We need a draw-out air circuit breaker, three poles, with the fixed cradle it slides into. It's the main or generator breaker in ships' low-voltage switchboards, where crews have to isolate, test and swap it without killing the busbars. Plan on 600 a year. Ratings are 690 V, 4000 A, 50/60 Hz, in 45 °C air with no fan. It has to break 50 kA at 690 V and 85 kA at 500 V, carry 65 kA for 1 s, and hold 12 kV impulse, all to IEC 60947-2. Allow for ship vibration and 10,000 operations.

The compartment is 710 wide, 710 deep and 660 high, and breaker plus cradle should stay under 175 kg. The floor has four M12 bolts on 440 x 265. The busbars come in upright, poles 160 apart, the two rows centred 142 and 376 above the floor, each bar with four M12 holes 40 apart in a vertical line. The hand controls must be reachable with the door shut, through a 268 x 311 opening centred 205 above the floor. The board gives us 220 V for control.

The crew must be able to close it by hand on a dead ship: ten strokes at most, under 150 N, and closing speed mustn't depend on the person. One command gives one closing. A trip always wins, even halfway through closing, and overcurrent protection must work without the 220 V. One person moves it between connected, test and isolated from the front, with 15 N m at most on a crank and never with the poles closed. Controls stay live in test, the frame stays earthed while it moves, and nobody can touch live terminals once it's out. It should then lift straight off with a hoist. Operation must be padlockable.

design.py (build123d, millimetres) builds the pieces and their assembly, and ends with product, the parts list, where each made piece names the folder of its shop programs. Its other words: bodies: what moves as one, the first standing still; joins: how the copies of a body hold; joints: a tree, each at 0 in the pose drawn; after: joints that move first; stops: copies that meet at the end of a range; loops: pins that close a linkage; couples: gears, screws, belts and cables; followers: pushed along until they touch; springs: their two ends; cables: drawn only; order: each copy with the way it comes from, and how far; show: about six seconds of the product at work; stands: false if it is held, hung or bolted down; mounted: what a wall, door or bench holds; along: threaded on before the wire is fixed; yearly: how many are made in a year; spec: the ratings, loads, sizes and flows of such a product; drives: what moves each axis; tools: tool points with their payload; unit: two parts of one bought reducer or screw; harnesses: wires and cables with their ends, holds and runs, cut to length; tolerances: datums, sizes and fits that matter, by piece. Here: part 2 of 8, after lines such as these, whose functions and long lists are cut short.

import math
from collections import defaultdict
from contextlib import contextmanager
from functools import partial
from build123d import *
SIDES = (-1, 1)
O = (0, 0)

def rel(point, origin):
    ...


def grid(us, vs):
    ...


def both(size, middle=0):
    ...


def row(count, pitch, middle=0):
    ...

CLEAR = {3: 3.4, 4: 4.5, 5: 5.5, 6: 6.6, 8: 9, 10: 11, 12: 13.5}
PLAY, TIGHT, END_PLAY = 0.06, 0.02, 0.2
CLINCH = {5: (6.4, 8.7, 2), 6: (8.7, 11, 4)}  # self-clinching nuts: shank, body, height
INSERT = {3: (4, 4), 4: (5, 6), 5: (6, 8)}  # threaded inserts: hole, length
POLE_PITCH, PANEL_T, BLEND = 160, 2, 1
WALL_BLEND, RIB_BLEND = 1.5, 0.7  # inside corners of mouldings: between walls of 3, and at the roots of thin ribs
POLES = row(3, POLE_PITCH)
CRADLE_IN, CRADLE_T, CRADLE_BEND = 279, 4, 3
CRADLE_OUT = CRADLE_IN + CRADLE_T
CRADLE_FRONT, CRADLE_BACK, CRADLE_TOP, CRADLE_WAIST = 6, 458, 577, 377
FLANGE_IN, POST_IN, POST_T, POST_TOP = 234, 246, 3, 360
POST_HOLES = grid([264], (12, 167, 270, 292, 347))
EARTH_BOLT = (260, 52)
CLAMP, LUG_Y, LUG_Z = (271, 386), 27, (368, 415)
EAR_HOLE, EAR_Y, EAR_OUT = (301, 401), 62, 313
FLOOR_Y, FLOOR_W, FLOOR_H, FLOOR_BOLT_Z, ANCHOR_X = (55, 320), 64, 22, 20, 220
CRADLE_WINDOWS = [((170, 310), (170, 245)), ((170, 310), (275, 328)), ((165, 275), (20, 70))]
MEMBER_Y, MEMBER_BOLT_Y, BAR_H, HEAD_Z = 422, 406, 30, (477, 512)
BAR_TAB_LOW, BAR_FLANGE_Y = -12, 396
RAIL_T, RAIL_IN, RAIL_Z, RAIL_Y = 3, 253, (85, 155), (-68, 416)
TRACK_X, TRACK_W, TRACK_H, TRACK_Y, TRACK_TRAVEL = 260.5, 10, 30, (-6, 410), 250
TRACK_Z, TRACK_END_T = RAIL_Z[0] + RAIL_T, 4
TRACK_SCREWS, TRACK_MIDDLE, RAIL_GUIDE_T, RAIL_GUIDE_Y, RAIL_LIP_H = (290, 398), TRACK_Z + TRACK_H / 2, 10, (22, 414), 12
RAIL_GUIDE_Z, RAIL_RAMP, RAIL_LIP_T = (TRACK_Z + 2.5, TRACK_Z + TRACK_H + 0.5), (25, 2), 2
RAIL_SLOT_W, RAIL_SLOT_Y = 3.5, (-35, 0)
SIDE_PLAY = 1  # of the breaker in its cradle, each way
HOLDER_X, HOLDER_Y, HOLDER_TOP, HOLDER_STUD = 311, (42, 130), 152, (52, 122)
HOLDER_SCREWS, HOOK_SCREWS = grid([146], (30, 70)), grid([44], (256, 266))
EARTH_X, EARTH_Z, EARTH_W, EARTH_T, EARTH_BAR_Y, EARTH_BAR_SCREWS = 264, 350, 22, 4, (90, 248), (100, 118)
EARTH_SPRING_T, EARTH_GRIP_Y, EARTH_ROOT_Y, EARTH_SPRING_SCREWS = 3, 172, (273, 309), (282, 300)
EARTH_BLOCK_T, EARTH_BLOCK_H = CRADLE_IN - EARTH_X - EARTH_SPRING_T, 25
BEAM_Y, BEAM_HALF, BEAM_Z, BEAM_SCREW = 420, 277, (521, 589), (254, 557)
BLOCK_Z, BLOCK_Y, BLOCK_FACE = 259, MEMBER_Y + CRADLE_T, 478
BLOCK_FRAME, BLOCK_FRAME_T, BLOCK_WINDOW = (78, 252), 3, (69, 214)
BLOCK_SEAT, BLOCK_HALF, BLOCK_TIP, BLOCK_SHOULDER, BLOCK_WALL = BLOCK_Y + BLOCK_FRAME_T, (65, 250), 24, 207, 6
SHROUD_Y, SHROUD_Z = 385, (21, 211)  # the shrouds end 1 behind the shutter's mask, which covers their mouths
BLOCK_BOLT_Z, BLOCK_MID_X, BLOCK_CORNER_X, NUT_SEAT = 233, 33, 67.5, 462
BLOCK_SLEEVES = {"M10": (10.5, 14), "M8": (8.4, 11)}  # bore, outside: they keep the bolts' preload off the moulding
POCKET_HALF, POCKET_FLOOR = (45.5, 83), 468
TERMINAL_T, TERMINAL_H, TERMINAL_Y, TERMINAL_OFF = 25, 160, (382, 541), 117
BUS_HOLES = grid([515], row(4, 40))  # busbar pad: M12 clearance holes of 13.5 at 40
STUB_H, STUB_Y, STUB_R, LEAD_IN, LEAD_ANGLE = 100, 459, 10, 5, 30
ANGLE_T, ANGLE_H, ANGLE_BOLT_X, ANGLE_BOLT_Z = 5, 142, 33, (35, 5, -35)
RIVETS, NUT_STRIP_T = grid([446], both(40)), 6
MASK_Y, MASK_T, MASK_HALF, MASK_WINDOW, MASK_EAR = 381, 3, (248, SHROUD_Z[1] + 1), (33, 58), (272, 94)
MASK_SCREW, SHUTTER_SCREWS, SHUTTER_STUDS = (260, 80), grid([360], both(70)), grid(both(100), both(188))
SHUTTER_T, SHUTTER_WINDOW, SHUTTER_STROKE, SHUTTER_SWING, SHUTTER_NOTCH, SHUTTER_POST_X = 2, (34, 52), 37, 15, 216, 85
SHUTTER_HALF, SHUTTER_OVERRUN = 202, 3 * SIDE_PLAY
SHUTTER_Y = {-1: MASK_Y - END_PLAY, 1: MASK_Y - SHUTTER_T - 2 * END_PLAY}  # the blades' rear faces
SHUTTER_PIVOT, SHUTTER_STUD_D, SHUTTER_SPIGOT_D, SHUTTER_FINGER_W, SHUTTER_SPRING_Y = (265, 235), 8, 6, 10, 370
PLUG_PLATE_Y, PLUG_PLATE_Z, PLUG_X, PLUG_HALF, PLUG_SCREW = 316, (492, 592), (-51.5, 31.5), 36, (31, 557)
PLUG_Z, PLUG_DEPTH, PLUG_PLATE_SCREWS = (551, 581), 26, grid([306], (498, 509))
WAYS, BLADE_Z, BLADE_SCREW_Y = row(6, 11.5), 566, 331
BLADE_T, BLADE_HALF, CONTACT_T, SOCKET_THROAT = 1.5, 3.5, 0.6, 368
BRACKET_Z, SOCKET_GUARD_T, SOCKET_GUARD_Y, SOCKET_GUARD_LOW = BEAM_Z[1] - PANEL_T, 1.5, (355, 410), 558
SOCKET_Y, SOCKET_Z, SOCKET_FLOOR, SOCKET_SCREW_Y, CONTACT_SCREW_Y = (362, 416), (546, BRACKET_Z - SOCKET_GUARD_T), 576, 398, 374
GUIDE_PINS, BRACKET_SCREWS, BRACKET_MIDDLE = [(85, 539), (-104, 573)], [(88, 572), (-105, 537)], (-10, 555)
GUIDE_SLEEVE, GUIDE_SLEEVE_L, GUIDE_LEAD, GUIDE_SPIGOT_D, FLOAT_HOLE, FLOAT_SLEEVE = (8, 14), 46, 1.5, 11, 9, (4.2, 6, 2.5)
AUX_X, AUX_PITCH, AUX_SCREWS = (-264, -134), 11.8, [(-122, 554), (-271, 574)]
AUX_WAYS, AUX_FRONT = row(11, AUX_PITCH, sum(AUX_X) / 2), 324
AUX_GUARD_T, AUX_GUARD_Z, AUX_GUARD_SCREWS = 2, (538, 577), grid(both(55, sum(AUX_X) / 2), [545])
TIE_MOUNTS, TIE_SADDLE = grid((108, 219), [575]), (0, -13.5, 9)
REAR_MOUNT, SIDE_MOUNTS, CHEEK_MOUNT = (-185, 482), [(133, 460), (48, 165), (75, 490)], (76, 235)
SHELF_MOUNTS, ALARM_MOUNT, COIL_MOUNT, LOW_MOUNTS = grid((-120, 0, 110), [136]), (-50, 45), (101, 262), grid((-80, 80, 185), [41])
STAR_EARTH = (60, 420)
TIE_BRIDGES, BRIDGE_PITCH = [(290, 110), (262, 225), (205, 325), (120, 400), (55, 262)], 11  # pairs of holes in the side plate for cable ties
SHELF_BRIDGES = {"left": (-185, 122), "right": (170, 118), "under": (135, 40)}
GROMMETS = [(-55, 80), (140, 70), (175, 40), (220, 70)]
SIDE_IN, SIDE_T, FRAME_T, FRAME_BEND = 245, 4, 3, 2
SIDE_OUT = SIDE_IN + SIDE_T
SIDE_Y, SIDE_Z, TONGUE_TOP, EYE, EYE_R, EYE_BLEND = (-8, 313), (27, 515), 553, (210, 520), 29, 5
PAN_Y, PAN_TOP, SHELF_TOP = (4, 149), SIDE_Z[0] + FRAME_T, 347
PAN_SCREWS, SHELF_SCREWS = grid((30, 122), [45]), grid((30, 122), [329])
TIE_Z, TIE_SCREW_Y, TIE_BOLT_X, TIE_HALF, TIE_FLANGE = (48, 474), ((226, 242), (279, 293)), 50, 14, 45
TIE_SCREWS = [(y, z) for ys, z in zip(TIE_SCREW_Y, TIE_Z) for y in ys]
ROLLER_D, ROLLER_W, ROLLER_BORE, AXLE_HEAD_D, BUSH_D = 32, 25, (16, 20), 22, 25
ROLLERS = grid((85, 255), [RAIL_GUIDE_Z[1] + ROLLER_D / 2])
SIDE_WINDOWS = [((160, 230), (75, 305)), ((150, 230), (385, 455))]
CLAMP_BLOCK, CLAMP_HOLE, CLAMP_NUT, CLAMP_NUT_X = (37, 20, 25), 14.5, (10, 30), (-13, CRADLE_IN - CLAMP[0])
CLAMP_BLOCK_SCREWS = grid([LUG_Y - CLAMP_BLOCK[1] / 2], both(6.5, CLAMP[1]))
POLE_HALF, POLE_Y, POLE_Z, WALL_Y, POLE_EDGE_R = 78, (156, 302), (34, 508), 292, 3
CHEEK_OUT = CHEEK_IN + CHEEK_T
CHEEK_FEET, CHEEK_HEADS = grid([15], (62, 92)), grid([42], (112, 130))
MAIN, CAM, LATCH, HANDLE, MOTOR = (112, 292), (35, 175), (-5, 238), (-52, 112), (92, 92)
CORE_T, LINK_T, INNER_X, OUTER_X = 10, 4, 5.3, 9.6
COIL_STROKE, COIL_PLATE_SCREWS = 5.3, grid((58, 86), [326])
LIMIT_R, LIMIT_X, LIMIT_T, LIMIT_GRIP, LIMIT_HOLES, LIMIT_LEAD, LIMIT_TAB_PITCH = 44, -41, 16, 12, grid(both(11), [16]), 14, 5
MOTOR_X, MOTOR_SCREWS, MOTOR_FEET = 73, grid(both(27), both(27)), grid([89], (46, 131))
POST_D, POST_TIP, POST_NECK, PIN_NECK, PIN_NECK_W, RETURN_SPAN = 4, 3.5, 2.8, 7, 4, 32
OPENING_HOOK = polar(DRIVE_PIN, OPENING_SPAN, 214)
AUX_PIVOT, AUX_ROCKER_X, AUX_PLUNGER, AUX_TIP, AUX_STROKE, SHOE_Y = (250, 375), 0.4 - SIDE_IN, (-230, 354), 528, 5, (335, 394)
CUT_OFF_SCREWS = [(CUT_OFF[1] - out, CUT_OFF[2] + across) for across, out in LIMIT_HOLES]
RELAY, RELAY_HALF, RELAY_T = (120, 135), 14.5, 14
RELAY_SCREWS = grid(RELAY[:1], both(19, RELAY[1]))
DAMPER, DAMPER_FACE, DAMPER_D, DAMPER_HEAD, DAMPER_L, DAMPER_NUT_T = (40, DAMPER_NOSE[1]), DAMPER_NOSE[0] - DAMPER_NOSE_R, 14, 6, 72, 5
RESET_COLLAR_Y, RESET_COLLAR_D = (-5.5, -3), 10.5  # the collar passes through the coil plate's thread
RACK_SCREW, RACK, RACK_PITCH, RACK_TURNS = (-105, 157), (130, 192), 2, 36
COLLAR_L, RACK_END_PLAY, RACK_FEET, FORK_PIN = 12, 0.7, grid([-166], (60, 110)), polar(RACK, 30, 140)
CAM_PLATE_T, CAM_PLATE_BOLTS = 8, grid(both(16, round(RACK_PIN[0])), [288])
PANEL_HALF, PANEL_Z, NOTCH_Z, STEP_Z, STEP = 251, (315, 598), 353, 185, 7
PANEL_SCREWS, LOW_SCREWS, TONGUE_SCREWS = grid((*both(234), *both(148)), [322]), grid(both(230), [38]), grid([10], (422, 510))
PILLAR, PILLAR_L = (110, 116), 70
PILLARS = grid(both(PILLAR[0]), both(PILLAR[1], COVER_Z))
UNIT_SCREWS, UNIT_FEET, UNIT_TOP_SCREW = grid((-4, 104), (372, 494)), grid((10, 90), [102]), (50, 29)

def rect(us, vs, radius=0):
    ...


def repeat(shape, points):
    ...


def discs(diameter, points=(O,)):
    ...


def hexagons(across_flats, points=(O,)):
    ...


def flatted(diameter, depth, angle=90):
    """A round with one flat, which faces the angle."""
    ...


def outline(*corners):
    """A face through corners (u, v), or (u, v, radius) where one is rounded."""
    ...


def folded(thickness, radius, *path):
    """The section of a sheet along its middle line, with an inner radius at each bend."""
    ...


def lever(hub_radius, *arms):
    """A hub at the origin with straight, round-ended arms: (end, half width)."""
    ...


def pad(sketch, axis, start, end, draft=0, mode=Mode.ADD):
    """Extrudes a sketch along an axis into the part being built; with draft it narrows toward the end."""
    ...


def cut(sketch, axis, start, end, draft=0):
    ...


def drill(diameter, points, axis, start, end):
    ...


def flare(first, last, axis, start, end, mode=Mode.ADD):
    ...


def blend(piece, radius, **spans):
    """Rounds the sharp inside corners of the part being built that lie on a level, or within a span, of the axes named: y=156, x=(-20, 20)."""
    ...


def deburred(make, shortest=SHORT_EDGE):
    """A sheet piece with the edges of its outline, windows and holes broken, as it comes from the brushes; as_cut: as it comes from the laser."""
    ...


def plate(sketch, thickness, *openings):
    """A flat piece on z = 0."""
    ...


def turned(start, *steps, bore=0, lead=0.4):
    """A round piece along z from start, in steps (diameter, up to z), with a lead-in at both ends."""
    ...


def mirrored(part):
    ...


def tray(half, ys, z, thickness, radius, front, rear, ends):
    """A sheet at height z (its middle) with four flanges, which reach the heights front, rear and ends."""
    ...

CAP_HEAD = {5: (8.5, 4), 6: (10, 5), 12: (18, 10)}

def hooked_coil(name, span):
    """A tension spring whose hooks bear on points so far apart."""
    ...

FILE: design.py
def make_gear_motor_shaft():
    with BuildPart() as piece:
        pad(discs(10), "z", -2, 20)
        pad(flatted(10, 1), "z", -2, -15)
    return piece.part


def make_solenoid_case():
    with BuildPart() as piece:
        add(turned(-6, (12, 0), (25, 50)))
        pad(repeat(rect(both(2.4), both(0.4)), grid([0], both(5))), "z", 50, 57)
        drill(5 + PLAY, [O], "z", -6, 10)
        drill(11 + PLAY, [O], "z", 10, 35 + COIL_STROKE)
    return piece.part


def make_solenoid_plunger(reach):
    return turned(-reach, (5, 10 + COIL_STROKE), (11, 35 + COIL_STROKE))


def make_trigger_plunger(reach):
    front, back = (y - PAN_Y[0] for y in RESET_COLLAR_Y)
    return turned(-reach, (5, front), (RESET_COLLAR_D, back), (5, 10 + COIL_STROKE), (11, 35 + COIL_STROKE))


def make_damper_case():
    """z = 0 is the face of the plunger, pushed in."""
    with BuildPart() as piece:
        add(turned(-DAMPER_L, (DAMPER_D, -DAMPER_HEAD), lead=1))
        drill(4 + PLAY, [O], "z", -DAMPER_HEAD, -36)
    return piece.part


def make_damper_plunger():
    return turned(-35, (4, 0.5 - DAMPER_HEAD), (11, 0))


def plunger_switch(tabs, bore):
    """z runs from the plunger to the tabs."""
    seat = -CHEEK_OUT - LIMIT_X
    with BuildPart() as piece:
        pad(rect(both(15), (0, 22), 2), "x", seat - LIMIT_T, seat)
        pad(repeat(rect(both(2.4), both(0.4)), grid([3], tabs)), "z", 22, 29)
        drill(8 + PLAY, [O], "z", 0, bore)
        drill(CLEAR[3], LIMIT_HOLES, "x", seat - LIMIT_T, seat)
        drill(6, LIMIT_HOLES, "x", seat - LIMIT_T, seat - LIMIT_GRIP)
    return piece.part


def switch_plunger(proud):
    with BuildPart() as piece:
        revolve(Plane.XZ * outline((0, -proud), (4, -proud, 3.8), (4, 6), (0, 6)), Axis.Z)
    return piece.part


def make_limit_switch():
    """When the spring is charged, two contacts break, for the motor and the anti-pump relay, and one makes, for the closing coil."""
    return plunger_switch(row(6, LIMIT_TAB_PITCH), 8)


def make_ready_switch():
    return plunger_switch(both(6), 13)


def make_cut_off_switch():
    """Two contacts, made while the poles are closed: one in the shunt trip's circuit, one for the anti-pump relay."""
    return plunger_switch(row(4, 7), 13)


def make_anti_pump_relay():
    with BuildPart() as piece:
        pad(rect(both(RELAY_HALF), both(RELAY_HALF), 1), "x", -RELAY_T, 0)
        pad(rect(both(4), both(23), 3), "x", -2, 0)
        pad(repeat(rect(both(2.4), both(0.4)), grid([-RELAY_T / 2], row(5, 6))), "y", -RELAY_HALF, -RELAY_HALF - 7)
        drill(CLEAR[3], [rel(point, RELAY) for point in RELAY_SCREWS], "x", -2, 0)
    return piece.part


def make_auxiliary_switch():
    """Eleven switch units between two end plates, their terminals on a step toward the front."""
    back = BEAM_Y - 5
    with BuildPart() as piece:
        pad(outline((AUX_FRONT, 536), (back, 536), (back, 575), (329, 575), (AUX_FRONT, 570)), "x", *AUX_X)
        cut(repeat(rect(both(AUX_PITCH / 2 - 1), (AUX_FRONT, 346)), grid(AUX_WAYS, [0])), "z", 575, 564)
        pad(discs(7, grid(AUX_WAYS, [336])), "z", 564, 567)
        cut(repeat(rect(both(0.4), (346, back)), grid([x - AUX_PITCH / 2 for x in AUX_WAYS[1:]], [0])), "z", 575, 574.3)
        cut(rect(AUX_X, (546, 547)), "y", back, back - 0.7)
        for x, side, foot in ((AUX_X[0], -1, 12), (AUX_X[1], 1, 17)):
            pad(rect((350, BEAM_Y), (536, 580)), "x", x, x + 2 * side)
            pad(rect((x, x + foot * side), (536, 580)), "y", BEAM_Y - 3, BEAM_Y)
        drill(4, AUX_SCREWS, "y", BEAM_Y - 3, BEAM_Y)
        drill(3, AUX_GUARD_SCREWS, "y", AUX_FRONT, AUX_FRONT + 6)
        drill(8 + PLAY, [AUX_PLUNGER], "z", AUX_TIP, AUX_TIP + 25 + AUX_STROKE)
    return piece.part


def make_auxiliary_switch_plunger():
    with BuildPart() as piece:
        revolve(Plane.XZ * outline(O, (4, 0, 3.8), (4, 24), (0, 24)), Axis.Z)
    return piece.part


def make_terminal_strip(ways, pitch, height):
    with BuildPart() as piece:
        pad(rect(both(ways * pitch / 2 + 0.5), both(7)), "z", 0, height)
        cut(repeat(rect(both(pitch / 2 - 0.8), both(7)), grid(row(ways, pitch), [0])), "z", height, height - 6)
        pad(discs(6.5, grid(row(ways, pitch), [0])), "z", height - 6, height - 3)
        cut(repeat(rect(both(0.5), both(3.3)), grid(row(ways, pitch), [0])), "z", height - 3, height - 4)
    return piece.part


def make_test_socket():
    with BuildPart() as piece:
        pad(rect(both(7.5), both(3.5)), "z", 0, 16)
        cut(rect(both(6.5), both(2.5)), "z", 16, 9)
    return piece.part


def make_input_transformer():
    with BuildPart() as piece:
        pad(rect(both(13.5), both(11), 1.5), "z", 0, 22, draft=1)
    return piece.part


def make_dial_switch():
    with BuildPart() as piece:
        pad(rect(both(5), both(5)), "z", 0, 8)
        drill(4 + PLAY, [O], "z", 8, 2)
    return piece.part


def make_dial():
    with BuildPart() as piece:
        add(turned(2, (4, 8.2), (6.5, 15)))
        cut(rect(both(2.6), both(0.5)), "z", 15, 13.8)
    return piece.part


# ---------------------------------------------------------------- cradle
@deburred
def make_cradle_side_right():
    mid, flat_end, sheet = CRADLE_IN + CRADLE_T / 2, CRADLE_BACK - CRADLE_T - CRADLE_BEND, (CRADLE_T, CRADLE_BEND)
    back, lug, ear, tab = CRADLE_BACK - CRADLE_T / 2, LUG_Y + CRADLE_T / 2, EAR_Y + CRADLE_T / 2, MEMBER_Y + CRADLE_T / 2
    with BuildPart() as piece:
        pad(outline((CRADLE_FRONT, 0), (flat_end, 0), (flat_end, CRADLE_TOP), (440, CRADLE_TOP, 2), (440, 500, 3), (388, 500, 3), (388, 425, 5), (300, 425), (200, CRADLE_WAIST),
                    (57, CRADLE_WAIST, 2), (57, LUG_Z[1]), (36, LUG_Z[1]), (36, 362, 2), (19, 362), (CRADLE_FRONT, 347),
                    (CRADLE_FRONT, 210), (19, 206, 2), (21, 178, 2), (CRADLE_FRONT, 183)), "x", CRADLE_IN, CRADLE_OUT)
        pad(folded(*sheet, (mid, flat_end - 2), (mid, back), (FLANGE_IN, back)), "z", 0, CRADLE_TOP)
        pad(folded(*sheet, (mid, 40), (mid, lug), (258, lug)), "z", *LUG_Z)
        pad(folded(*sheet, (mid, 54), (mid, ear), (EAR_OUT, ear)), "z", 387, LUG_Z[1])
        pad(folded(*sheet, (mid, 444), (mid, tab), (245, tab)), "z", 538, 568)
        drill(CLEAR[12], [CLAMP], "y", LUG_Y, LUG_Y + 8)
        drill(CLEAR[10], [EAR_HOLE], "y", EAR_Y, EAR_Y + CRADLE_T)
        drill(CLEAR[5], [BEAM_SCREW], "y", MEMBER_Y, BLOCK_Y)
        for diameter, points in ((16, [(BEAM_SCREW[0], 559)]), (7, [(262, 503)]), (CLEAR[8], [(262, 456), EARTH_BOLT, *POST_HOLES])):
            drill(diameter, points, "y", flat_end, CRADLE_BACK)
        drill(CLEAR[8], [*floor_bolts(), *member_bolts(), *CAM_PLATE_BOLTS], "x", CRADLE_IN, CRADLE_OUT)
        drill(7, grid([42], (190, 276)), "x", CRADLE_IN, CRADLE_OUT)
        drill(5, [*HOLDER_SCREWS, *HOOK_SCREWS], "x", CRADLE_IN, CRADLE_OUT)
        drill(6, grid(EARTH_SPRING_SCREWS, [EARTH_Z]), "x", CRADLE_IN, CRADLE_OUT)
        drill(CLEAR[10], track_screws(), "x", CRADLE_IN, CRADLE_OUT)
        drill(CLEAR[6], shutter_screws(), "x", CRADLE_IN, CRADLE_OUT)
        for window in CRADLE_WINDOWS:
            cut(rect(*window, 12), "x", CRADLE_IN, CRADLE_OUT)
    return piece.part


def floor_bolts():
    return grid([y + offset for y in FLOOR_Y for offset in both(12)], [FLOOR_BOLT_Z])


def member_bolts():
    return grid([MEMBER_BOLT_Y], (BLOCK_Z - BLOCK_BOLT_Z, BLOCK_Z, 488))


@deburred
def make_cradle_side_left():
    return mirrored(make_cradle_side_right(as_cut=True))


@deburred
def make_post_right():
    x, y = CRADLE_OUT + POST_T / 2, CRADLE_BACK + POST_T / 2
    with BuildPart() as piece:
        pad(folded(POST_T, 3, (x, 425), (x, y), (POST_IN, y)), "z", 0, POST_TOP)
        drill(CLEAR[8], [EARTH_BOLT, *POST_HOLES], "y", CRADLE_BACK, CRADLE_BACK + POST_T)
    return piece.part


@deburred
def make_post_left():
    return mirrored(make_post_right(as_cut=True))


def make_clamp_nut():
    """Welded behind the lug, one edge bevelled for its bend"""
    (thickness, height), (inner, outer) = CLAMP_NUT, CLAMP_NUT_X
    with BuildPart() as piece:
        pad(outline((inner, 0), (outer - CRADLE_BEND, 0), (outer, CRADLE_BEND), (outer, thickness), (inner, thickness)), "z", *both(height / 2))
        drill(12, [O], "y", 0, thickness)
    return piece.part


def track_screws():
    return grid(TRACK_SCREWS, [TRACK_MIDDLE])


@deburred
def make_rail_right():
    x, low, high = CRADLE_IN - RAIL_T / 2, RAIL_Z[0] + RAIL_T / 2, RAIL_Z[1] - RAIL_T / 2
    with BuildPart() as piece:
        pad(folded(RAIL_T, 2, (RAIL_IN, high), (x, high), (x, low), (RAIL_IN, low)), "y", *RAIL_Y)
        cut(outline((RAIL_Y[0], 102), (-58, 107), (-3, 136), (-3, RAIL_Z[1]), (RAIL_Y[0], RAIL_Z[1])), "x", RAIL_IN, CRADLE_IN)
        cut(rect(both(RAIL_SLOT_W / 2, TRACK_X), RAIL_SLOT_Y, 1), "z", RAIL_Z[0], TRACK_Z)
        drill(CLEAR[10], track_screws(), "x", RAIL_IN, CRADLE_IN)
    return piece.part


@deburred
def make_rail_left():
    return mirrored(make_rail_right(as_cut=True))


def make_rail_guide():
    """The fixed track, welded to the rail's web inside its slot. Its ramp lifts the rollers 0.5 off the extension rail, which then slides free.
    The heads of two screws in that rail run in the slot, which holds it down and ends its travel"""
    (front, back), (low, top), (run, rise), head = RAIL_GUIDE_Y, RAIL_GUIDE_Z, RAIL_RAMP, CAP_HEAD[6][0] / 2
    slot = rect((TRACK_SCREWS[0] - TRACK_TRAVEL - head, TRACK_SCREWS[1] + head), both(head + 0.4, TRACK_MIDDLE), 3)
    return plate(outline((front, low, 2), (back, low, 2), (back, top, 2), (front + run, top, 50), (front, top - rise, 2)), RAIL_GUIDE_T, slot)


def make_rail_lip():
    """Welded on the rail's inner edge, it keeps the extension rail against its guide"""
    return plate(rect(RAIL_GUIDE_Y, (TRACK_Z, TRACK_Z + RAIL_LIP_H)), RAIL_LIP_T)


def make_extension_rail():
    with BuildPart() as piece:
        pad(rect(both(TRACK_W / 2), (0, TRACK_H)), "y", *TRACK_Y)
        drill(6, grid(TRACK_SCREWS, [TRACK_H / 2]), "x", *both(TRACK_W / 2))
    return piece.part


def make_rail_end():
    return plate(outline((-8, 1, 3), (14, 1, 3), (14, 55, 1), (-2, 55, 1), (-2, 34, 2), (-8, 34)), TRACK_END_T)


def make_earth_spring():
    """One half of a jaw that grips the breaker's earth bar with 70 N over the whole racking travel; a fault current draws the halves together"""
    seat, tip, (root, end) = EARTH_SPRING_T / 2, (EARTH_T + EARTH_SPRING_T) / 2, EARTH_ROOT_Y
    with BuildPart() as piece:
        pad(folded(EARTH_SPRING_T, 6, (seat, end), (seat, root - 4), (tip + 3, root - 22), (tip, EARTH_GRIP_Y), (tip + 5, EARTH_GRIP_Y - 15)), "z", *both(EARTH_W / 2))
        cut(rect((EARTH_GRIP_Y - 20, root - 32), both(1.5), 1), "x", 0, EARTH_BLOCK_T)
        drill(CLEAR[6], grid(EARTH_SPRING_SCREWS, [0]), "x", 0, EARTH_SPRING_T)
    return piece.part


def make_earth_block():
    return plate(rect(EARTH_ROOT_Y, both(EARTH_BLOCK_H / 2)), EARTH_BLOCK_T, discs(CLEAR[6], grid(EARTH_SPRING_SCREWS, [0])))


@deburred
def make_floor_channel():
    """Takes the switchboard's M12 bolts"""
    with BuildPart() as piece:
        tray(CRADLE_IN, both(FLOOR_W / 2), CRADLE_T / 2, CRADLE_T, CRADLE_BEND, FLOOR_H, FLOOR_H, 32)
        drill(14, grid(both(ANCHOR_X), [0]), "z", 0, CRADLE_T)
        drill(8, grid(both(12), [FLOOR_BOLT_Z]), "x", *both(CRADLE_IN))
    return piece.part


def member_section():
    x, y = CRADLE_IN - CRADLE_T / 2, MEMBER_Y + CRADLE_T / 2
    return folded(CRADLE_T, CRADLE_BEND, (-x, MEMBER_BOLT_Y - 12), (-x, y), (x, y), (x, MEMBER_BOLT_Y - 12))


@deburred
def make_block_bar():
    """An angle: its flange carries the clusters' thrust to the cradle's sides"""
    y, z = MEMBER_Y + CRADLE_T / 2, BAR_TAB_LOW - 1 - CRADLE_BEND - CRADLE_T / 2
    with BuildPart() as piece:
        pad(member_section(), "z", BAR_TAB_LOW, BAR_H / 2)
        pad(folded(CRADLE_T, CRADLE_BEND, (y, 0), (y, z), (BAR_FLANGE_Y, z)), "x", *both(CRADLE_IN - 8))
        drill(CLEAR[10], grid(POLES, [0]), "y", MEMBER_Y, BLOCK_Y)
        drill(CLEAR[8], [(pole + x, 0) for pole in POLES for x in (*both(BLOCK_MID_X), *both(BLOCK_CORNER_X))], "y", MEMBER_Y, BLOCK_Y)
        drill(8, [(MEMBER_BOLT_Y, 0)], "x", *both(CRADLE_IN))
    return piece.part


@deburred
def make_head_member():
    y, z = MEMBER_Y + CRADLE_T / 2, HEAD_Z[1] - CRADLE_T / 2
    with BuildPart() as piece:
        pad(folded(CRADLE_T, CRADLE_BEND, (388, z), (y, z), (y, HEAD_Z[0])), "x", *both(CRADLE_IN - 8))
        pad(member_section(), "z", HEAD_Z[0], 502)
        drill(CLEAR[10], grid(POLES, [BLOCK_Z + BLOCK_BOLT_Z]), "y", MEMBER_Y, BLOCK_Y)
        drill(8, member_bolts()[2:], "x", *both(CRADLE_IN))
    return piece.part


@deburred
def make_top_beam():
    y, z, through = BEAM_Y + PANEL_T / 2, BEAM_Z[1] - PANEL_T / 2, ("y", BEAM_Y, BEAM_Y + PANEL_T)
    with BuildPart() as piece:
        pad(folded(PANEL_T, 1.5, (y, BEAM_Z[0]), (y, z), (BEAM_Y + 11, z)), "x", *both(BEAM_HALF))
        cut(rect((-242, -133), (540, 568)), *through)
        cut(rect(both(74.5, BRACKET_MIDDLE[0]), (545, 563)), *through)
        drill(17, GUIDE_PINS, *through)
        drill(10, grid((83, -101), [555]), *through)
        drill(CLEAR[4], [*BRACKET_SCREWS, *AUX_SCREWS], *through)
        drill(CLINCH[5][0], grid(both(BEAM_SCREW[0]), BEAM_SCREW[1:]), *through)
    return piece.part


def make_crank_holder():
    x, seat = HOLDER_X + PANEL_T / 2, CRADLE_OUT + PANEL_T / 2
    with BuildPart() as piece:
        pad(folded(PANEL_T, 2, (x, HOLDER_Y[0]), (x, HOLDER_Y[1]), (seat, HOLDER_Y[1]), (seat, 158)), "z", 6, HOLDER_TOP)
        pad(folded(PANEL_T, 2, (x, 10), (x, PANEL_T / 2), (329, PANEL_T / 2)), "y", 46, 80)
        pad(folded(PANEL_T, 2, (x, HOLDER_TOP - 2), (x, 160), (325, 172), (319, 182)), "y", HOLDER_Y[0], HOLDER_Y[0] + 8)
        drill(6, [HOLDER_STUD], "x", HOLDER_X, HOLDER_X + PANEL_T)
        drill(CLEAR[5], HOLDER_SCREWS, "x", CRADLE_OUT, CRADLE_OUT + PANEL_T)
    return piece.part


def make_crank_hook():
    seat = CRADLE_OUT + PANEL_T / 2
    with BuildPart() as piece:
        pad(folded(PANEL_T, 2, (seat, 272), (seat, 236), (306, 227), (311, 238), (311, 250)), "y", *both(9, HOOK_SCREWS[0][0]))
        drill(CLEAR[5], HOOK_SCREWS, "x", CRADLE_OUT, CRADLE_OUT + PANEL_T)
    return piece.part


def block_outline():
    x, z = BLOCK_HALF
    half = [(BLOCK_TIP, -z, 3), (x, -BLOCK_SHOULDER, 8), (x, BLOCK_SHOULDER, 8), (BLOCK_TIP, z, 3)]
    return outline(*half, *[(-u, -v, radius) for u, v, radius in half])


def block_bolts():
    """The M10 bolts at a block's ends, and the M8 bolts in its middle."""
    return grid([0], both(BLOCK_BOLT_Z)), grid(both(BLOCK_MID_X), [0])


@deburred
def make_block_frame():
    """Non-magnetic, and one to a pole, so that the current through its windows doesn't heat it."""
    windows = [rect(both(BLOCK_WINDOW[0]), (side * BAR_H / 2, side * BLOCK_WINDOW[1]), 1) for side in SIDES]
    ends, middles = block_bolts()
    return plate(rect(both(BLOCK_FRAME[0]), both(BLOCK_FRAME[1]), 1), BLOCK_FRAME_T,
                 *windows, discs(CLEAR[10], ends), discs(CLEAR[8], middles), discs(17, grid(both(BLOCK_CORNER_X), both(BLOCK_BOLT_Z))))


def shroud(inset):
    (low, high), half = SHROUD_Z, BLOCK_HALF[0] - inset
    return repeat(rect(both(half), both((high - low) / 2 - inset), 10 - inset), grid([0], both((low + high) / 2)))


def make_terminal_block():
    """Hollow toward the breaker, where a shroud round each terminal passes through the frame and up to the shutter's mask."""
    rows, (ends, middles), ceiling = grid([0], both(TERMINAL_OFF)), block_bolts(), POCKET_FLOOR - BLOCK_WALL
    with BuildPart() as piece:
        pad(block_outline(), "y", BLOCK_SEAT, BLOCK_FACE, draft=1)
        fillet(piece.faces().sort_by(Axis.Y)[-1].edges(), BLEND)
        pad(shroud(0), "y", BLOCK_SEAT, SHROUD_Y, draft=1)
        cut(shroud(BLOCK_WALL), "y", BLOCK_SEAT, SHROUD_Y, draft=-1)
        cut(shroud(BLOCK_WALL), "y", BLOCK_SEAT, ceiling, draft=1)
        cut(rect(both(BLOCK_HALF[0] - BLOCK_WALL), both(SHROUD_Z[0] - 1), 4), "y", BLOCK_SEAT, ceiling, draft=1)
        for side in SIDES:
            cut(outline(*[(side * x, side * z, 2) for x, z in ((-51, 212), (51, 212), (21, 244), (-21, 244))]), "y", BLOCK_SEAT, ceiling, draft=1)
        pad(discs(30, ends), "y", POCKET_FLOOR, BLOCK_SEAT, draft=1)
        pad(discs(24, middles), "y", POCKET_FLOOR, BLOCK_SEAT, draft=1)
        cut(repeat(rect(both(POCKET_HALF[0]), both(POCKET_HALF[1]), 1), rows), "y", BLOCK_FACE, POCKET_FLOOR, draft=1)
        cut(repeat(rect(both(23), both(82), 4), rows), "y", POCKET_FLOOR, ceiling, draft=1)
        cut(hexagons(17, ends), "y", BLOCK_FACE, NUT_SEAT, draft=1)
        cut(hexagons(14, middles), "y", BLOCK_FACE, NUT_SEAT, draft=1)
        cut(discs(BLOCK_SLEEVES["M10"][1] + 0.7, ends) + discs(BLOCK_SLEEVES["M8"][1] + 0.7, middles), "y", BLOCK_SEAT, NUT_SEAT, draft=0.55)
        drill(CLEAR[8], angle_bolts(), "y", ceiling, POCKET_FLOOR)
    return piece.part


def angle_bolts():
    return grid(both(ANGLE_BOLT_X), [side * (TERMINAL_OFF + z) for side in SIDES for z in ANGLE_BOLT_Z])


def make_terminal():
    (nose, end), stub, full, half = TERMINAL_Y, STUB_H / 2, TERMINAL_H / 2, TERMINAL_T / 2
    with BuildPart() as piece:
        pad(outline((nose, -stub), (STUB_Y, -stub, STUB_R), (STUB_Y, -full), (end, -full), (end, full), (STUB_Y, full), (STUB_Y, stub, STUB_R), (nose, stub)), "x", -half, half)
        for side in SIDES:  # lead-in for the cluster
            cut(outline((side * half, nose), (side * (half - LEAD_IN * math.tan(math.radians(LEAD_ANGLE))), nose), (side * half, nose + LEAD_IN)), "z", -stub, stub)
        drill(CLEAR[12], BUS_HOLES, "x", -half, half)
        drill(8.1, RIVETS, "x", -half, half)
    return piece.part


def make_terminal_angle_right():
    x, y = (TERMINAL_T + ANGLE_T) / 2, POCKET_FLOOR + ANGLE_T / 2
    with BuildPart() as piece:
        pad(folded(ANGLE_T, 5, (x, 434), (x, y), (45, y)), "z", *both(ANGLE_H / 2))
        for side in SIDES:  # as high as the terminal's stub
            cut(rect((BLOCK_SEAT, STUB_Y), (side * STUB_H / 2, side * ANGLE_H), 3), "x", 0, x + ANGLE_T)
        drill(8.1, RIVETS, "x", 0, x + ANGLE_T)
        drill(CLEAR[8], grid([ANGLE_BOLT_X], ANGLE_BOLT_Z), "y", POCKET_FLOOR, BLOCK_FACE)
        drill(2.5, grid([ANGLE_BOLT_X], [z + 11 for z in ANGLE_BOLT_Z]), "y", POCKET_FLOOR, BLOCK_FACE)
    return piece.part


def make_terminal_angle_left():
    return mirrored(make_terminal_angle_right())


def make_nut_strip():
    return plate(rect(both(9), both(46), 2), NUT_STRIP_T, discs(8, grid([0], ANGLE_BOLT_Z)))


# ---------------------------------------------------------------- safety shutter
def shutter_screws():
    return [(y, BLOCK_Z + z) for y, z in SHUTTER_SCREWS]


def mask_screws():
    return grid(both(MASK_SCREW[0]), both(MASK_SCREW[1]))


def cluster_windows(half, poles):
    return repeat(rect(both(half[0]), both(half[1]), 4), grid(poles, both(TERMINAL_OFF)))


def make_shutter_mask():
    """Closes the cradle in front of the terminals, but for a window at each cluster."""
    (x, z), (ear_x, ear_z) = MASK_HALF, MASK_EAR
    quarter = [(SHUTTER_NOTCH, 6, 4), (ear_x, 6, 2), (ear_x, ear_z, 4), (x, ear_z, 4), (x, z, 6)]
    half = [(u, -v, radius) for u, v, radius in quarter[::-1]] + quarter
    return plate(outline(*half, *[(-u, -v, radius) for u, v, radius in half]), MASK_T,
                 cluster_windows(MASK_WINDOW, POLES), discs(SHUTTER_SPIGOT_D, SHUTTER_STUDS), discs(CLEAR[5], mask_screws()),
                 repeat(rect(both(SHUTTER_STROKE / 2 + SHUTTER_OVERRUN + 5), both(6), 4), grid(both(SHUTTER_POST_X - SHUTTER_STROKE / 2), [0])))


def make_shutter_blade():
    """As the right one stands when open. Each blade covers its own half of the six windows, and laps the other by 6."""
    start, end, z, tongue = POLES[0] + SHUTTER_WINDOW[0], POLE_PITCH + POLE_HALF, SHUTTER_HALF, SHUTTER_PIVOT[0] + 10
    half = [(tongue, 14, 4), (end, 14, 8), (end, z, 6), (start, z, 6), (start, 8, 2), (0, 8, 6)]
    slot = lever(SHUTTER_STUD_D / 2 + 0.1, ((SHUTTER_STROKE + SHUTTER_OVERRUN - 0.1, 0), SHUTTER_STUD_D / 2 + 0.1))
    return plate(outline(*half, *[(u, -v, radius) for u, v, radius in half[::-1]]), SHUTTER_T,
                 cluster_windows(SHUTTER_WINDOW, POLES[1:]), repeat(slot, [(x - SHUTTER_OVERRUN, z) for x, z in SHUTTER_STUDS]),
                 rect((SHUTTER_NOTCH, SHUTTER_PIVOT[0] + SHUTTER_FINGER_W / 2), both(5.5), 3), discs(SHUTTER_SPIGOT_D, [(SHUTTER_POST_X, 0)]))


def make_shutter_bracket():
    x, y, z = CRADLE_IN - MASK_T / 2, MASK_Y - MASK_T / 2, -LINK_T / 2 - MASK_T / 2
    (front, back), flat_end, top = both(15, SHUTTER_PIVOT[1]), MASK_Y - MASK_T - FRAME_BEND - 1, MASK_EAR[1]
    with BuildPart() as piece:
        pad(outline((front, -9), (front, -40, 4), (345, -40, 6), (345, -top, 4), (flat_end, -top), (flat_end, top), (345, top, 4), (345, -9, 6)), "x", CRADLE_IN - MASK_T, CRADLE_IN)
        pad(folded(MASK_T, FRAME_BEND, (x, -12), (x, z), (SHUTTER_PIVOT[0] - 10, z)), "y", front, back)
        for level in both(MASK_SCREW[1]):
            pad(folded(MASK_T, FRAME_BEND, (x, flat_end - 2), (x, y), (MASK_SCREW[0] - 10, y)), "z", *both(top - MASK_SCREW[1], level))
        drill(SHUTTER_SPIGOT_D, [SHUTTER_PIVOT], "z", *both(MASK_T / 2, z))
        drill(5, mask_screws()[2:], "y", MASK_Y - MASK_T, MASK_Y)
        drill(6, SHUTTER_SCREWS, "x", CRADLE_IN - MASK_T, CRADLE_IN)
    return piece.part


def make_shutter_lever():
    """Just past the test position the breaker's side plate meets its ramp and swings it out; its nose then rides on that plate.
    With the breaker out, its heel rests on the cradle's side."""
    half, nose = SHUTTER_FINGER_W / 2, SIDE_OUT - SHUTTER_PIVOT[0]
    arm = outline((9, 0), (9, 70, 20), (half, 125, 20), (half, 155, 3), (-half, 155, 3), (-half, 110, 20), (nose, 60, 6), (nose, 52, 3), (-half, 41, 2), (-half, 0))
    heel = (CRADLE_IN - SHUTTER_PIVOT[0] - half) / math.sin(math.radians(SHUTTER_SWING))
    return plate(arm + lever(10, ((0, -heel), half)), LINK_T, discs(SHUTTER_STUD_D))


def make_shutter_stud(as_set=True):
    """Guides the two blades on the mask, or carries a lever on its bracket."""
    shoulder = MASK_T + 2 * SHUTTER_T + 3 * END_PLAY
    with BuildPart() as piece:
        add(turned(0, (SHUTTER_SPIGOT_D - PLAY, MASK_T), (SHUTTER_STUD_D - 0.1, shoulder), (15, shoulder + 1.5), lead=0))
        rivet_end(SHUTTER_SPIGOT_D - PLAY, 8.5, 0.8, as_set)
    return piece.part


def make_shutter_post(as_set=True):
    """Its neck is long enough to take the spring's hook on either blade."""
    near, far = (SHUTTER_Y[side] - SHUTTER_SPRING_Y - side * 0.8 for side in (1, -1))
    return stud(SHUTTER_SPIGOT_D, SHUTTER_T, (10, near - 2), (5, near), (POST_NECK, far), (5, far + 1.5), as_set=as_set)


def make_shutter_spring():
    """Pulls the blades together: 24 N open, 6 N shut."""
    return hooked_coil("shutter", 2 * SHUTTER_POST_X + POST_NECK)

# ---------------------------------------------------------------- control contacts
def socket_screws():
    return [(x + offset, SOCKET_SCREW_Y) for x in PLUG_X for offset in both(PLUG_SCREW[0])]


def make_socket_bracket():
    """Wave washers press it on the top beam, where the guide pins can shift it by 1.5 each way."""
    y, z, through = BEAM_Y - PANEL_T / 2, BRACKET_Z + PANEL_T / 2, ("y", BEAM_Y - PANEL_T, BEAM_Y)
    with BuildPart() as piece:
        pad(folded(PANEL_T, 1.5, (y, 528), (y, z), (385, z)), "x", -115, 97)
        cut(repeat(rect(both(21.5), both(8), 3), grid(both(36, BRACKET_MIDDLE[0]), BRACKET_MIDDLE[1:])), *through)
        drill(GUIDE_SPIGOT_D, GUIDE_PINS, *through)
        drill(FLOAT_HOLE, BRACKET_SCREWS, *through)
        drill(4, [BRACKET_MIDDLE], *through)
        drill(CLEAR[4], socket_screws(), "z", BRACKET_Z, BEAM_Z[1])
        drill(3, grid((BRACKET_MIDDLE[0], GUIDE_PINS[0][0]), [SOCKET_SCREW_Y]), "z", BRACKET_Z, BEAM_Z[1])
    return piece.part


def make_guide_sleeve(as_set=True, countersunk=True):
    """Takes its guide pin before the blades reach their sockets; its rear end is rolled over behind the bracket"""
    (bore, outside), end, spigot = GUIDE_SLEEVE, PANEL_T + GUIDE_SLEEVE_L, (GUIDE_SPIGOT_D - PLAY, PANEL_T)
    with BuildPart() as piece:
        add(turned(-1, (13, 0), spigot, (outside, end), bore=bore, lead=0) if as_set else turned(-2, spigot, (outside, end), bore=bore, lead=0))
        if countersunk:
            chamfer(piece.edges().filter_by(GeomType.CIRCLE).group_by(Axis.Z)[-1].sort_by(SortBy.RADIUS)[0], GUIDE_LEAD)
    return piece.part


def make_terminal_guard():
    """Keeps fingers from the auxiliary switch's terminals when the breaker is out."""
    return plate(rect(AUX_X, AUX_GUARD_Z, 2), AUX_GUARD_T, discs(CLEAR[3], AUX_GUARD_SCREWS))


def make_socket_guard():
    """Clamped between the sockets and their bracket, it keeps fingers from the live contacts. Blades, wires and a screwdriver pass through its openings."""
    (front, back), half, ways = SOCKET_GUARD_Y, SOCKET_GUARD_T / 2, [x + way for x in PLUG_X for way in WAYS]
    with BuildPart() as piece:
        pad(folded(SOCKET_GUARD_T, 2, (front + half, SOCKET_GUARD_LOW), (front + half, BRACKET_Z - half), (back, BRACKET_Z - half)), "x", PLUG_X[0] - PLUG_HALF - 2, PLUG_X[1] + PLUG_HALF + 2)
        cut(repeat(rect(both(4.2), both(2.5, BLADE_Z + BLADE_T / 2), 1), grid(ways, [0])), "y", front, front + SOCKET_GUARD_T)
        cut(repeat(rect(both(2.5), (front, SOCKET_Y[0])), grid(ways, [0])), "z", SOCKET_FLOOR + 2, BRACKET_Z)
        drill(6.5, grid(ways, [CONTACT_SCREW_Y]), "z", SOCKET_Z[1], BRACKET_Z)
        drill(CLEAR[4], socket_screws(), "z", SOCKET_Z[1], BRACKET_Z)
    return piece.part


def socket_tunnels(side):
    """The tunnels before (-1) or behind (1) their throat. The floor of each upper one leads its blade in and backs it against the contact."""
    mouth, lower = SOCKET_Y[side > 0], repeat(rect(both(4.2), (549.5, BLADE_Z - 4), 1), grid(WAYS, [0]))
    upper = lambda x, wider, deeper: rect(both(4.2 + wider, x), (BLADE_Z - 0.1 - deeper, BLADE_Z + 5.2 + wider), 0.6)
    with BuildPart() as tunnels:
        pad(lower, "y", SOCKET_THROAT, mouth, draft=-0.6)
        for x in WAYS:
            flare(upper(x, 0, 0), upper(x, 0.5, 0.5 if side > 0 else 1.5), "y", SOCKET_THROAT, mouth)
    return tunnels.part


def socket_bays():
    """The open bays of the six terminal screws."""
    with BuildPart() as bays:
        pad(repeat(rect(both(5), (SOCKET_Y[0] - 2, SOCKET_Y[0] + 21), 1.5), grid(WAYS, [0])), "z", SOCKET_Z[1], SOCKET_FLOOR, draft=3)
        fillet(bays.edges().group_by(Axis.Z)[0], RIB_BLEND)
    return bays.part


def make_control_socket():
    (front, back), (low, top), screws = SOCKET_Y, SOCKET_Z, grid(both(PLUG_SCREW[0]), [SOCKET_SCREW_Y])
    with BuildPart() as piece:
        pad(rect(both(PLUG_HALF + 0.5), SOCKET_Y, 1), "z", top, low, draft=0.5)
        add(socket_bays(), mode=Mode.SUBTRACT)
        cut(repeat(rect(both(4.5), (front + 23, back - 3), 1.5), grid(WAYS, [0])), "z", top, SOCKET_FLOOR - 2, draft=1)
        pad(discs(9.4, screws), "z", SOCKET_FLOOR - 2, top, draft=0.5)
        blend(piece, RIB_BLEND, z=SOCKET_FLOOR - 2)
        for side in SIDES:
            add(socket_tunnels(side), mode=Mode.SUBTRACT)
        drill(INSERT[3][0], grid(WAYS, [CONTACT_SCREW_Y]), "z", SOCKET_FLOOR, BLADE_Z)
        drill(INSERT[4][0], screws, "z", top, top - INSERT[4][1])
        cut(discs(4.6, screws), "z", top - INSERT[4][1], top - 12.5, draft=1)
    return piece.part


def make_socket_contact():
    z, nose = SOCKET_FLOOR + CONTACT_T / 2, SOCKET_Y[0] - 2
    with BuildPart() as piece:
        pad(folded(CONTACT_T, 1.2, (380, z), (nose, z), (nose, BLADE_Z + 3.8), (369, BLADE_Z + 1.6), (373, BLADE_Z + 3)), "x", *both(3.5))
        drill(CLEAR[3], [(0, CONTACT_SCREW_Y)], "z", SOCKET_FLOOR, z + 1)
    return piece.part


def plug_ways(top):
    """The open ways for the blades, up to a height, with their shallow seats and the holes for their inserts."""
    seat = PLUG_PLATE_Y + PANEL_T
    with BuildPart() as ways:
        pad(repeat(rect(both(4.5), (seat + 3.3, seat + PLUG_DEPTH + 2), BLEND), grid(WAYS, [0])), "z", BLADE_Z + 1, top, draft=-1)
        fillet(ways.edges().group_by(Axis.Z)[0], RIB_BLEND)
        pad(repeat(rect(both(BLADE_HALF + 0.2), (seat + 4.5, seat + PLUG_DEPTH + 1)), grid(WAYS, [0])), "z", BLADE_Z, BLADE_Z + 1, draft=-1)
        pad(discs(INSERT[3][0], grid(WAYS, [BLADE_SCREW_Y])), "z", BLADE_Z, BLADE_Z - 4.5)
    return ways.part


def make_control_plug():
    seat, screws = PLUG_PLATE_Y + PANEL_T, grid(both(PLUG_SCREW[0]), PLUG_SCREW[1:])
    with BuildPart() as piece:
        pad(rect(both(PLUG_HALF), PLUG_Z, 1), "y", seat, seat + PLUG_DEPTH, draft=0.6)
        add(plug_ways(PLUG_Z[1]), mode=Mode.SUBTRACT)
        cut(repeat(rect(both(4.5), (554, 562), 1.5), grid(WAYS[1:-1], [0])), "y", seat, seat + PLUG_DEPTH - 3, draft=0.6)
        cut(repeat(rect(both(4.5), (554, 562), 1.5), grid(WAYS[::5], [0])), "y", seat + PLUG_DEPTH, seat + 10, draft=0.6)
        for side in SIDES:
            cut(outline(*[(side * x, z, 1) for x, z in ((23.7, 554), (26.3, 554), (26.3, 561.6), (33.5, 561.6), (33.5, 563.8), (23.7, 563.8))[::side]]), "y", seat, seat + 8, draft=0.6)
        for floor, radius in ((PLUG_DEPTH - 3, BLEND), (10, RIB_BLEND), (8, RIB_BLEND)):
            blend(piece, radius, y=seat + floor)
        drill(INSERT[4][0], screws, "y", seat, seat + 8.5)
    return piece.part


def make_plug_blade():
    """Long enough to stay made in the test position"""
    return plate(outline((-BLADE_HALF, -8), (BLADE_HALF, -8), (BLADE_HALF, 14), (3, 17), (3, 81, 2), (-3, 81, 2), (-3, 17), (-BLADE_HALF, 14)), BLADE_T, discs(CLEAR[3]))


def rivet_end(d, head, high, as_set):
    """The end of a shank below z = 0: spun over to a head, or, before that, as long as the head's metal takes."""
    pad(discs(head if as_set else d), "z", 0, -high if as_set else -round(high * (head / d) ** 2, 1))


def stud(d, grip, *steps, as_set):
    """A turned stud whose spigot is spun over in a hole of size d, in a plate from z = 0 to grip."""
    with BuildPart() as piece:
        add(turned(0, (d - PLAY, grip), *steps, lead=0))
        chamfer(piece.edges().sort_by(Axis.Z)[-1], 0.4)
        rivet_end(d - PLAY, d + 2.5, 0.8, as_set)
    return piece.part


def make_guide_pin(as_set=True):
    with BuildPart() as piece:
        shank, stem = (10 - PLAY) / 2, (GUIDE_SLEEVE[0] - END_PLAY) / 2
        revolve(Plane.XZ * outline(O, (shank, 0), (shank, PANEL_T), (6, PANEL_T), (6, 30), (stem, 32), (stem, 108), (2.5, 114), (0, 114)), Axis.Z)
        rivet_end(2 * shank, 12, 0.8, as_set)
    return piece.part


@deburred
def make_plug_plate():
    x, y, through = SIDE_OUT + PANEL_T / 2, PLUG_PLATE_Y + PANEL_T / 2, ("y", PLUG_PLATE_Y, PLUG_PLATE_Y + PANEL_T)
    screws = [x + offset for x in PLUG_X for offset in both(PLUG_SCREW[0])]
    with BuildPart() as piece:
        pad(folded(PANEL_T, 2, (-x, 300), (-x, y), (x, y), (x, 300)), "z", *PLUG_PLATE_Z)
        cut(repeat(rect(both(70), (506, 522)), grid(both(104), [0])), *through)
        drill(CLEAR[4], grid(screws, PLUG_SCREW[1:]), *through)
        drill(2.5, [*grid(screws, [564.5]), *grid((-219, -126.5), [575]), (79.5, 558)], *through)
        drill(7, [*grid(PLUG_X, [558]), (-104, 540)], *through)
        drill(4, TIE_MOUNTS, *through)
        drill(10, GUIDE_PINS, *through)
        drill(CLEAR[5], PLUG_PLATE_SCREWS, "x", *both(PANEL_HALF))
    return piece.part


def make_grommet():
    return turned(-FRAME_T - 2, (18, -FRAME_T), (16, 0), (20, 2), bore=10, lead=1)


def make_tie_mount():
    with BuildPart() as piece:
        pad(rect(both(5), (-19, 6), 3), "z", 0, 2)
        pad(rect(both(5), (-19, -8)), "z", 2, 6)
        cut(rect(both(2.6), (2, 4)), "y", -19, -8)
        drill(CLEAR[4], [O], "z", 0, 2)
    return piece.part


# ---------------------------------------------------------------- breaker frame
def side_screws():
    return [*PAN_SCREWS, *SHELF_SCREWS, *TIE_SCREWS]


@deburred
def make_side_plate():
    (front, back), (low, high) = SIDE_Y, SIDE_Z
    (near, far), top = both(EYE_R, EYE[0]), EYE[1] + EYE_R
    eye = [(far, high, EYE_BLEND), (far, top, EYE_R), (near, top, EYE_R), (near, high, EYE_BLEND)]
    edge = outline((front, low, 2), (back, low, 2), (back, high, 2), *eye, (60, high, 6), (55, TONGUE_TOP, 14), (4, TONGUE_TOP, 3), (4, PANEL_Z[0] - 2), (front, PANEL_Z[0] - 2, 5))
    return plate(edge, SIDE_T,
                 discs(26, [EYE]), discs(BUSH_D, [MAIN, RACK]), discs(CLEAR[6], [*side_screws(), *CLAMP_BLOCK_SCREWS]), discs(14, ROLLERS),
                 discs(10, [OPENING_HOOK]), discs(8, [AUX_PIVOT]), discs(5, PLUG_PLATE_SCREWS), discs(4, [*TONGUE_SCREWS, STAR_EARTH, *SIDE_MOUNTS]), discs(6, grid(EARTH_BAR_SCREWS, [EARTH_Z])),
                 discs(3, [*CUT_OFF_SCREWS, *RELAY_SCREWS]), repeat(discs(CLEAR[5], grid(both(BRIDGE_PITCH / 2), [0])), TIE_BRIDGES), *[rect(*window, 15) for window in SIDE_WINDOWS])


def make_earth_bar():
    """Its blade stands off the side plate and runs in the cradle's earth jaw"""
    seat, (front, back) = SIDE_OUT + EARTH_T / 2, EARTH_BAR_Y
    with BuildPart() as piece:
        pad(folded(EARTH_T, 4, (seat, front), (seat, front + 42), (EARTH_X, front + 60), (EARTH_X, back)), "z", *both(EARTH_W / 2))
        drill(CLEAR[6], grid(EARTH_BAR_SCREWS, [0]), "x", SIDE_OUT, SIDE_OUT + EARTH_T)
    return piece.part


def make_base_pan():
    front = ("y", PAN_Y[0], PAN_Y[0] + FRAME_T)
    with BuildPart() as piece:
        tray(SIDE_IN, PAN_Y, PAN_TOP - FRAME_T / 2, FRAME_T, FRAME_BEND, 50, 55, 55)
        pad(repeat(rect(both(16), (45, 99), 3), grid(both(PILLAR[0]), [0])), *front)
        drill(5, [*LOW_SCREWS, *PILLARS[::2]], *front)
        drill(CLINCH[6][0], PAN_SCREWS, "x", *both(SIDE_IN))
        drill(CLEAR[6], [(side * x, y) for x, y in CHEEK_FEET for side in SIDES], "z", SIDE_Z[0], PAN_TOP)
        drill(CLINCH[6][0], [*MOTOR_FEET, *RACK_FEET], "z", SIDE_Z[0], PAN_TOP)
    return piece.part


def make_shelf():
    front, top = ("y", PAN_Y[0], PAN_Y[0] + FRAME_T), ("z", SHELF_TOP - FRAME_T, SHELF_TOP)
    with BuildPart() as piece:
        tray(SIDE_IN, PAN_Y, SHELF_TOP - FRAME_T / 2, FRAME_T, FRAME_BEND, 312, 322, 319)
        cut(rect((-96, 40), (300, 337), 3), *front)
        cut(repeat(rect(both(16), (300, 336), 3), grid(POLES, [0])), "y", PAN_Y[1] - FRAME_T, PAN_Y[1])
        drill(5, [*PANEL_SCREWS, *PILLARS[1::2], *COIL_PLATE_SCREWS], *front)
        drill(CLINCH[6][0], SHELF_SCREWS, "x", *both(SIDE_IN))
        drill(CLEAR[6], [(side * x, y) for x, y in CHEEK_HEADS for side in SIDES], *top)
        drill(6, UNIT_FEET, *top)
        drill(16, GROMMETS, *top)
        drill(4, [*SHELF_MOUNTS, ALARM_MOUNT], *top)
        drill(CLEAR[5], [(x, hole) for x, y in SHELF_BRIDGES.values() for hole in both(BRIDGE_PITCH / 2, y)], *top)
    return piece.part


def tie_bar(level, way):
    """The flange along its lower edge, toward the front (-1) or the rear (1), carries the poles' contact force to the side plates"""
    x, y, z, screws = SIDE_IN - FRAME_T / 2, POLE_Y[1] + FRAME_T / 2, TIE_Z[level], TIE_SCREW_Y[level]
    front, low = screws[0] - 9, z - TIE_HALF - FRAME_BEND - FRAME_T / 2 - 1
    pad(folded(FRAME_T, FRAME_BEND, (-x, front), (-x, y), (x, y), (x, front)), "z", *both(TIE_HALF, z))
    pad(folded(FRAME_T, FRAME_BEND, (y, z), (y, low), (y + way * TIE_FLANGE, low)), "x", *both(SIDE_IN - FRAME_T - FRAME_BEND - 1))
    drill(6, grid(screws, [z]), "x", *both(SIDE_IN))
    drill(CLEAR[8], [(pole + offset, z) for pole in POLES for offset in both(TIE_BOLT_X)], "y", POLE_Y[1], POLE_Y[1] + FRAME_T)


@deburred
def make_lower_tie():
    with BuildPart() as piece:
        tie_bar(0, -1)
        drill(4, LOW_MOUNTS, "y", POLE_Y[1], POLE_Y[1] + FRAME_T)
    return piece.part


@deburred
def make_upper_tie():
    y, top = POLE_Y[1] + FRAME_T / 2, ("z", SIDE_Z[1] - FRAME_T, SIDE_Z[1])
    with BuildPart() as piece:
        tie_bar(1, 1)
        for side in SIDES:  # the harnesses pass the flange's tapered ends
            cut(outline((side * 120, y + TIE_FLANGE), (side * SIDE_IN, y + TIE_FLANGE), (side * SIDE_IN, y + 12)), "z", TIE_Z[1] - 2 * TIE_HALF, TIE_Z[1])
        pad(folded(FRAME_T, FRAME_BEND, (y, TIE_Z[1] + 10), (y, SIDE_Z[1] - FRAME_T / 2), (289, SIDE_Z[1] - FRAME_T / 2)), "x", *both(212))
        for side in SIDES:
            pad(outline((side * 210, 289), (side * 243, 289, 2), (side * 243, 314, 4), (side * 215, 314, 2), (side * 215, 298), (side * 210, 298)), *top)
        drill(4, [*grid(row(3, 155), [295]), *grid(both(236), [308])], *top)
        drill(4, [REAR_MOUNT], "y", *both(FRAME_T / 2, y))
    return piece.part


def make_roller():
    """Wide enough for the extension rail and the fixed track beside it; the axle's head is sunk in it"""
    bore, length = ROLLER_BORE
    with BuildPart() as piece:
        add(turned(0, (ROLLER_D, ROLLER_W), bore=bore, lead=1))
        drill(AXLE_HEAD_D + 1, [O], "z", length, ROLLER_W)
    return piece.part


def make_roller_axle(as_set=True):
    """Riveted into the side plate; its head guides the breaker on the rail's web"""
    with BuildPart() as piece:
        add(turned(0, (14 - PLAY, SIDE_T), (ROLLER_BORE[0] - PLAY, SIDE_T + ROLLER_BORE[1] + 0.6), (AXLE_HEAD_D, CRADLE_IN - RAIL_T - SIDE_IN - SIDE_PLAY), lead=0))
        chamfer(piece.edges().sort_by(Axis.Z)[-1], 0.8)
        rivet_end(14 - PLAY, 17, 1.2, as_set)
    return piece.part
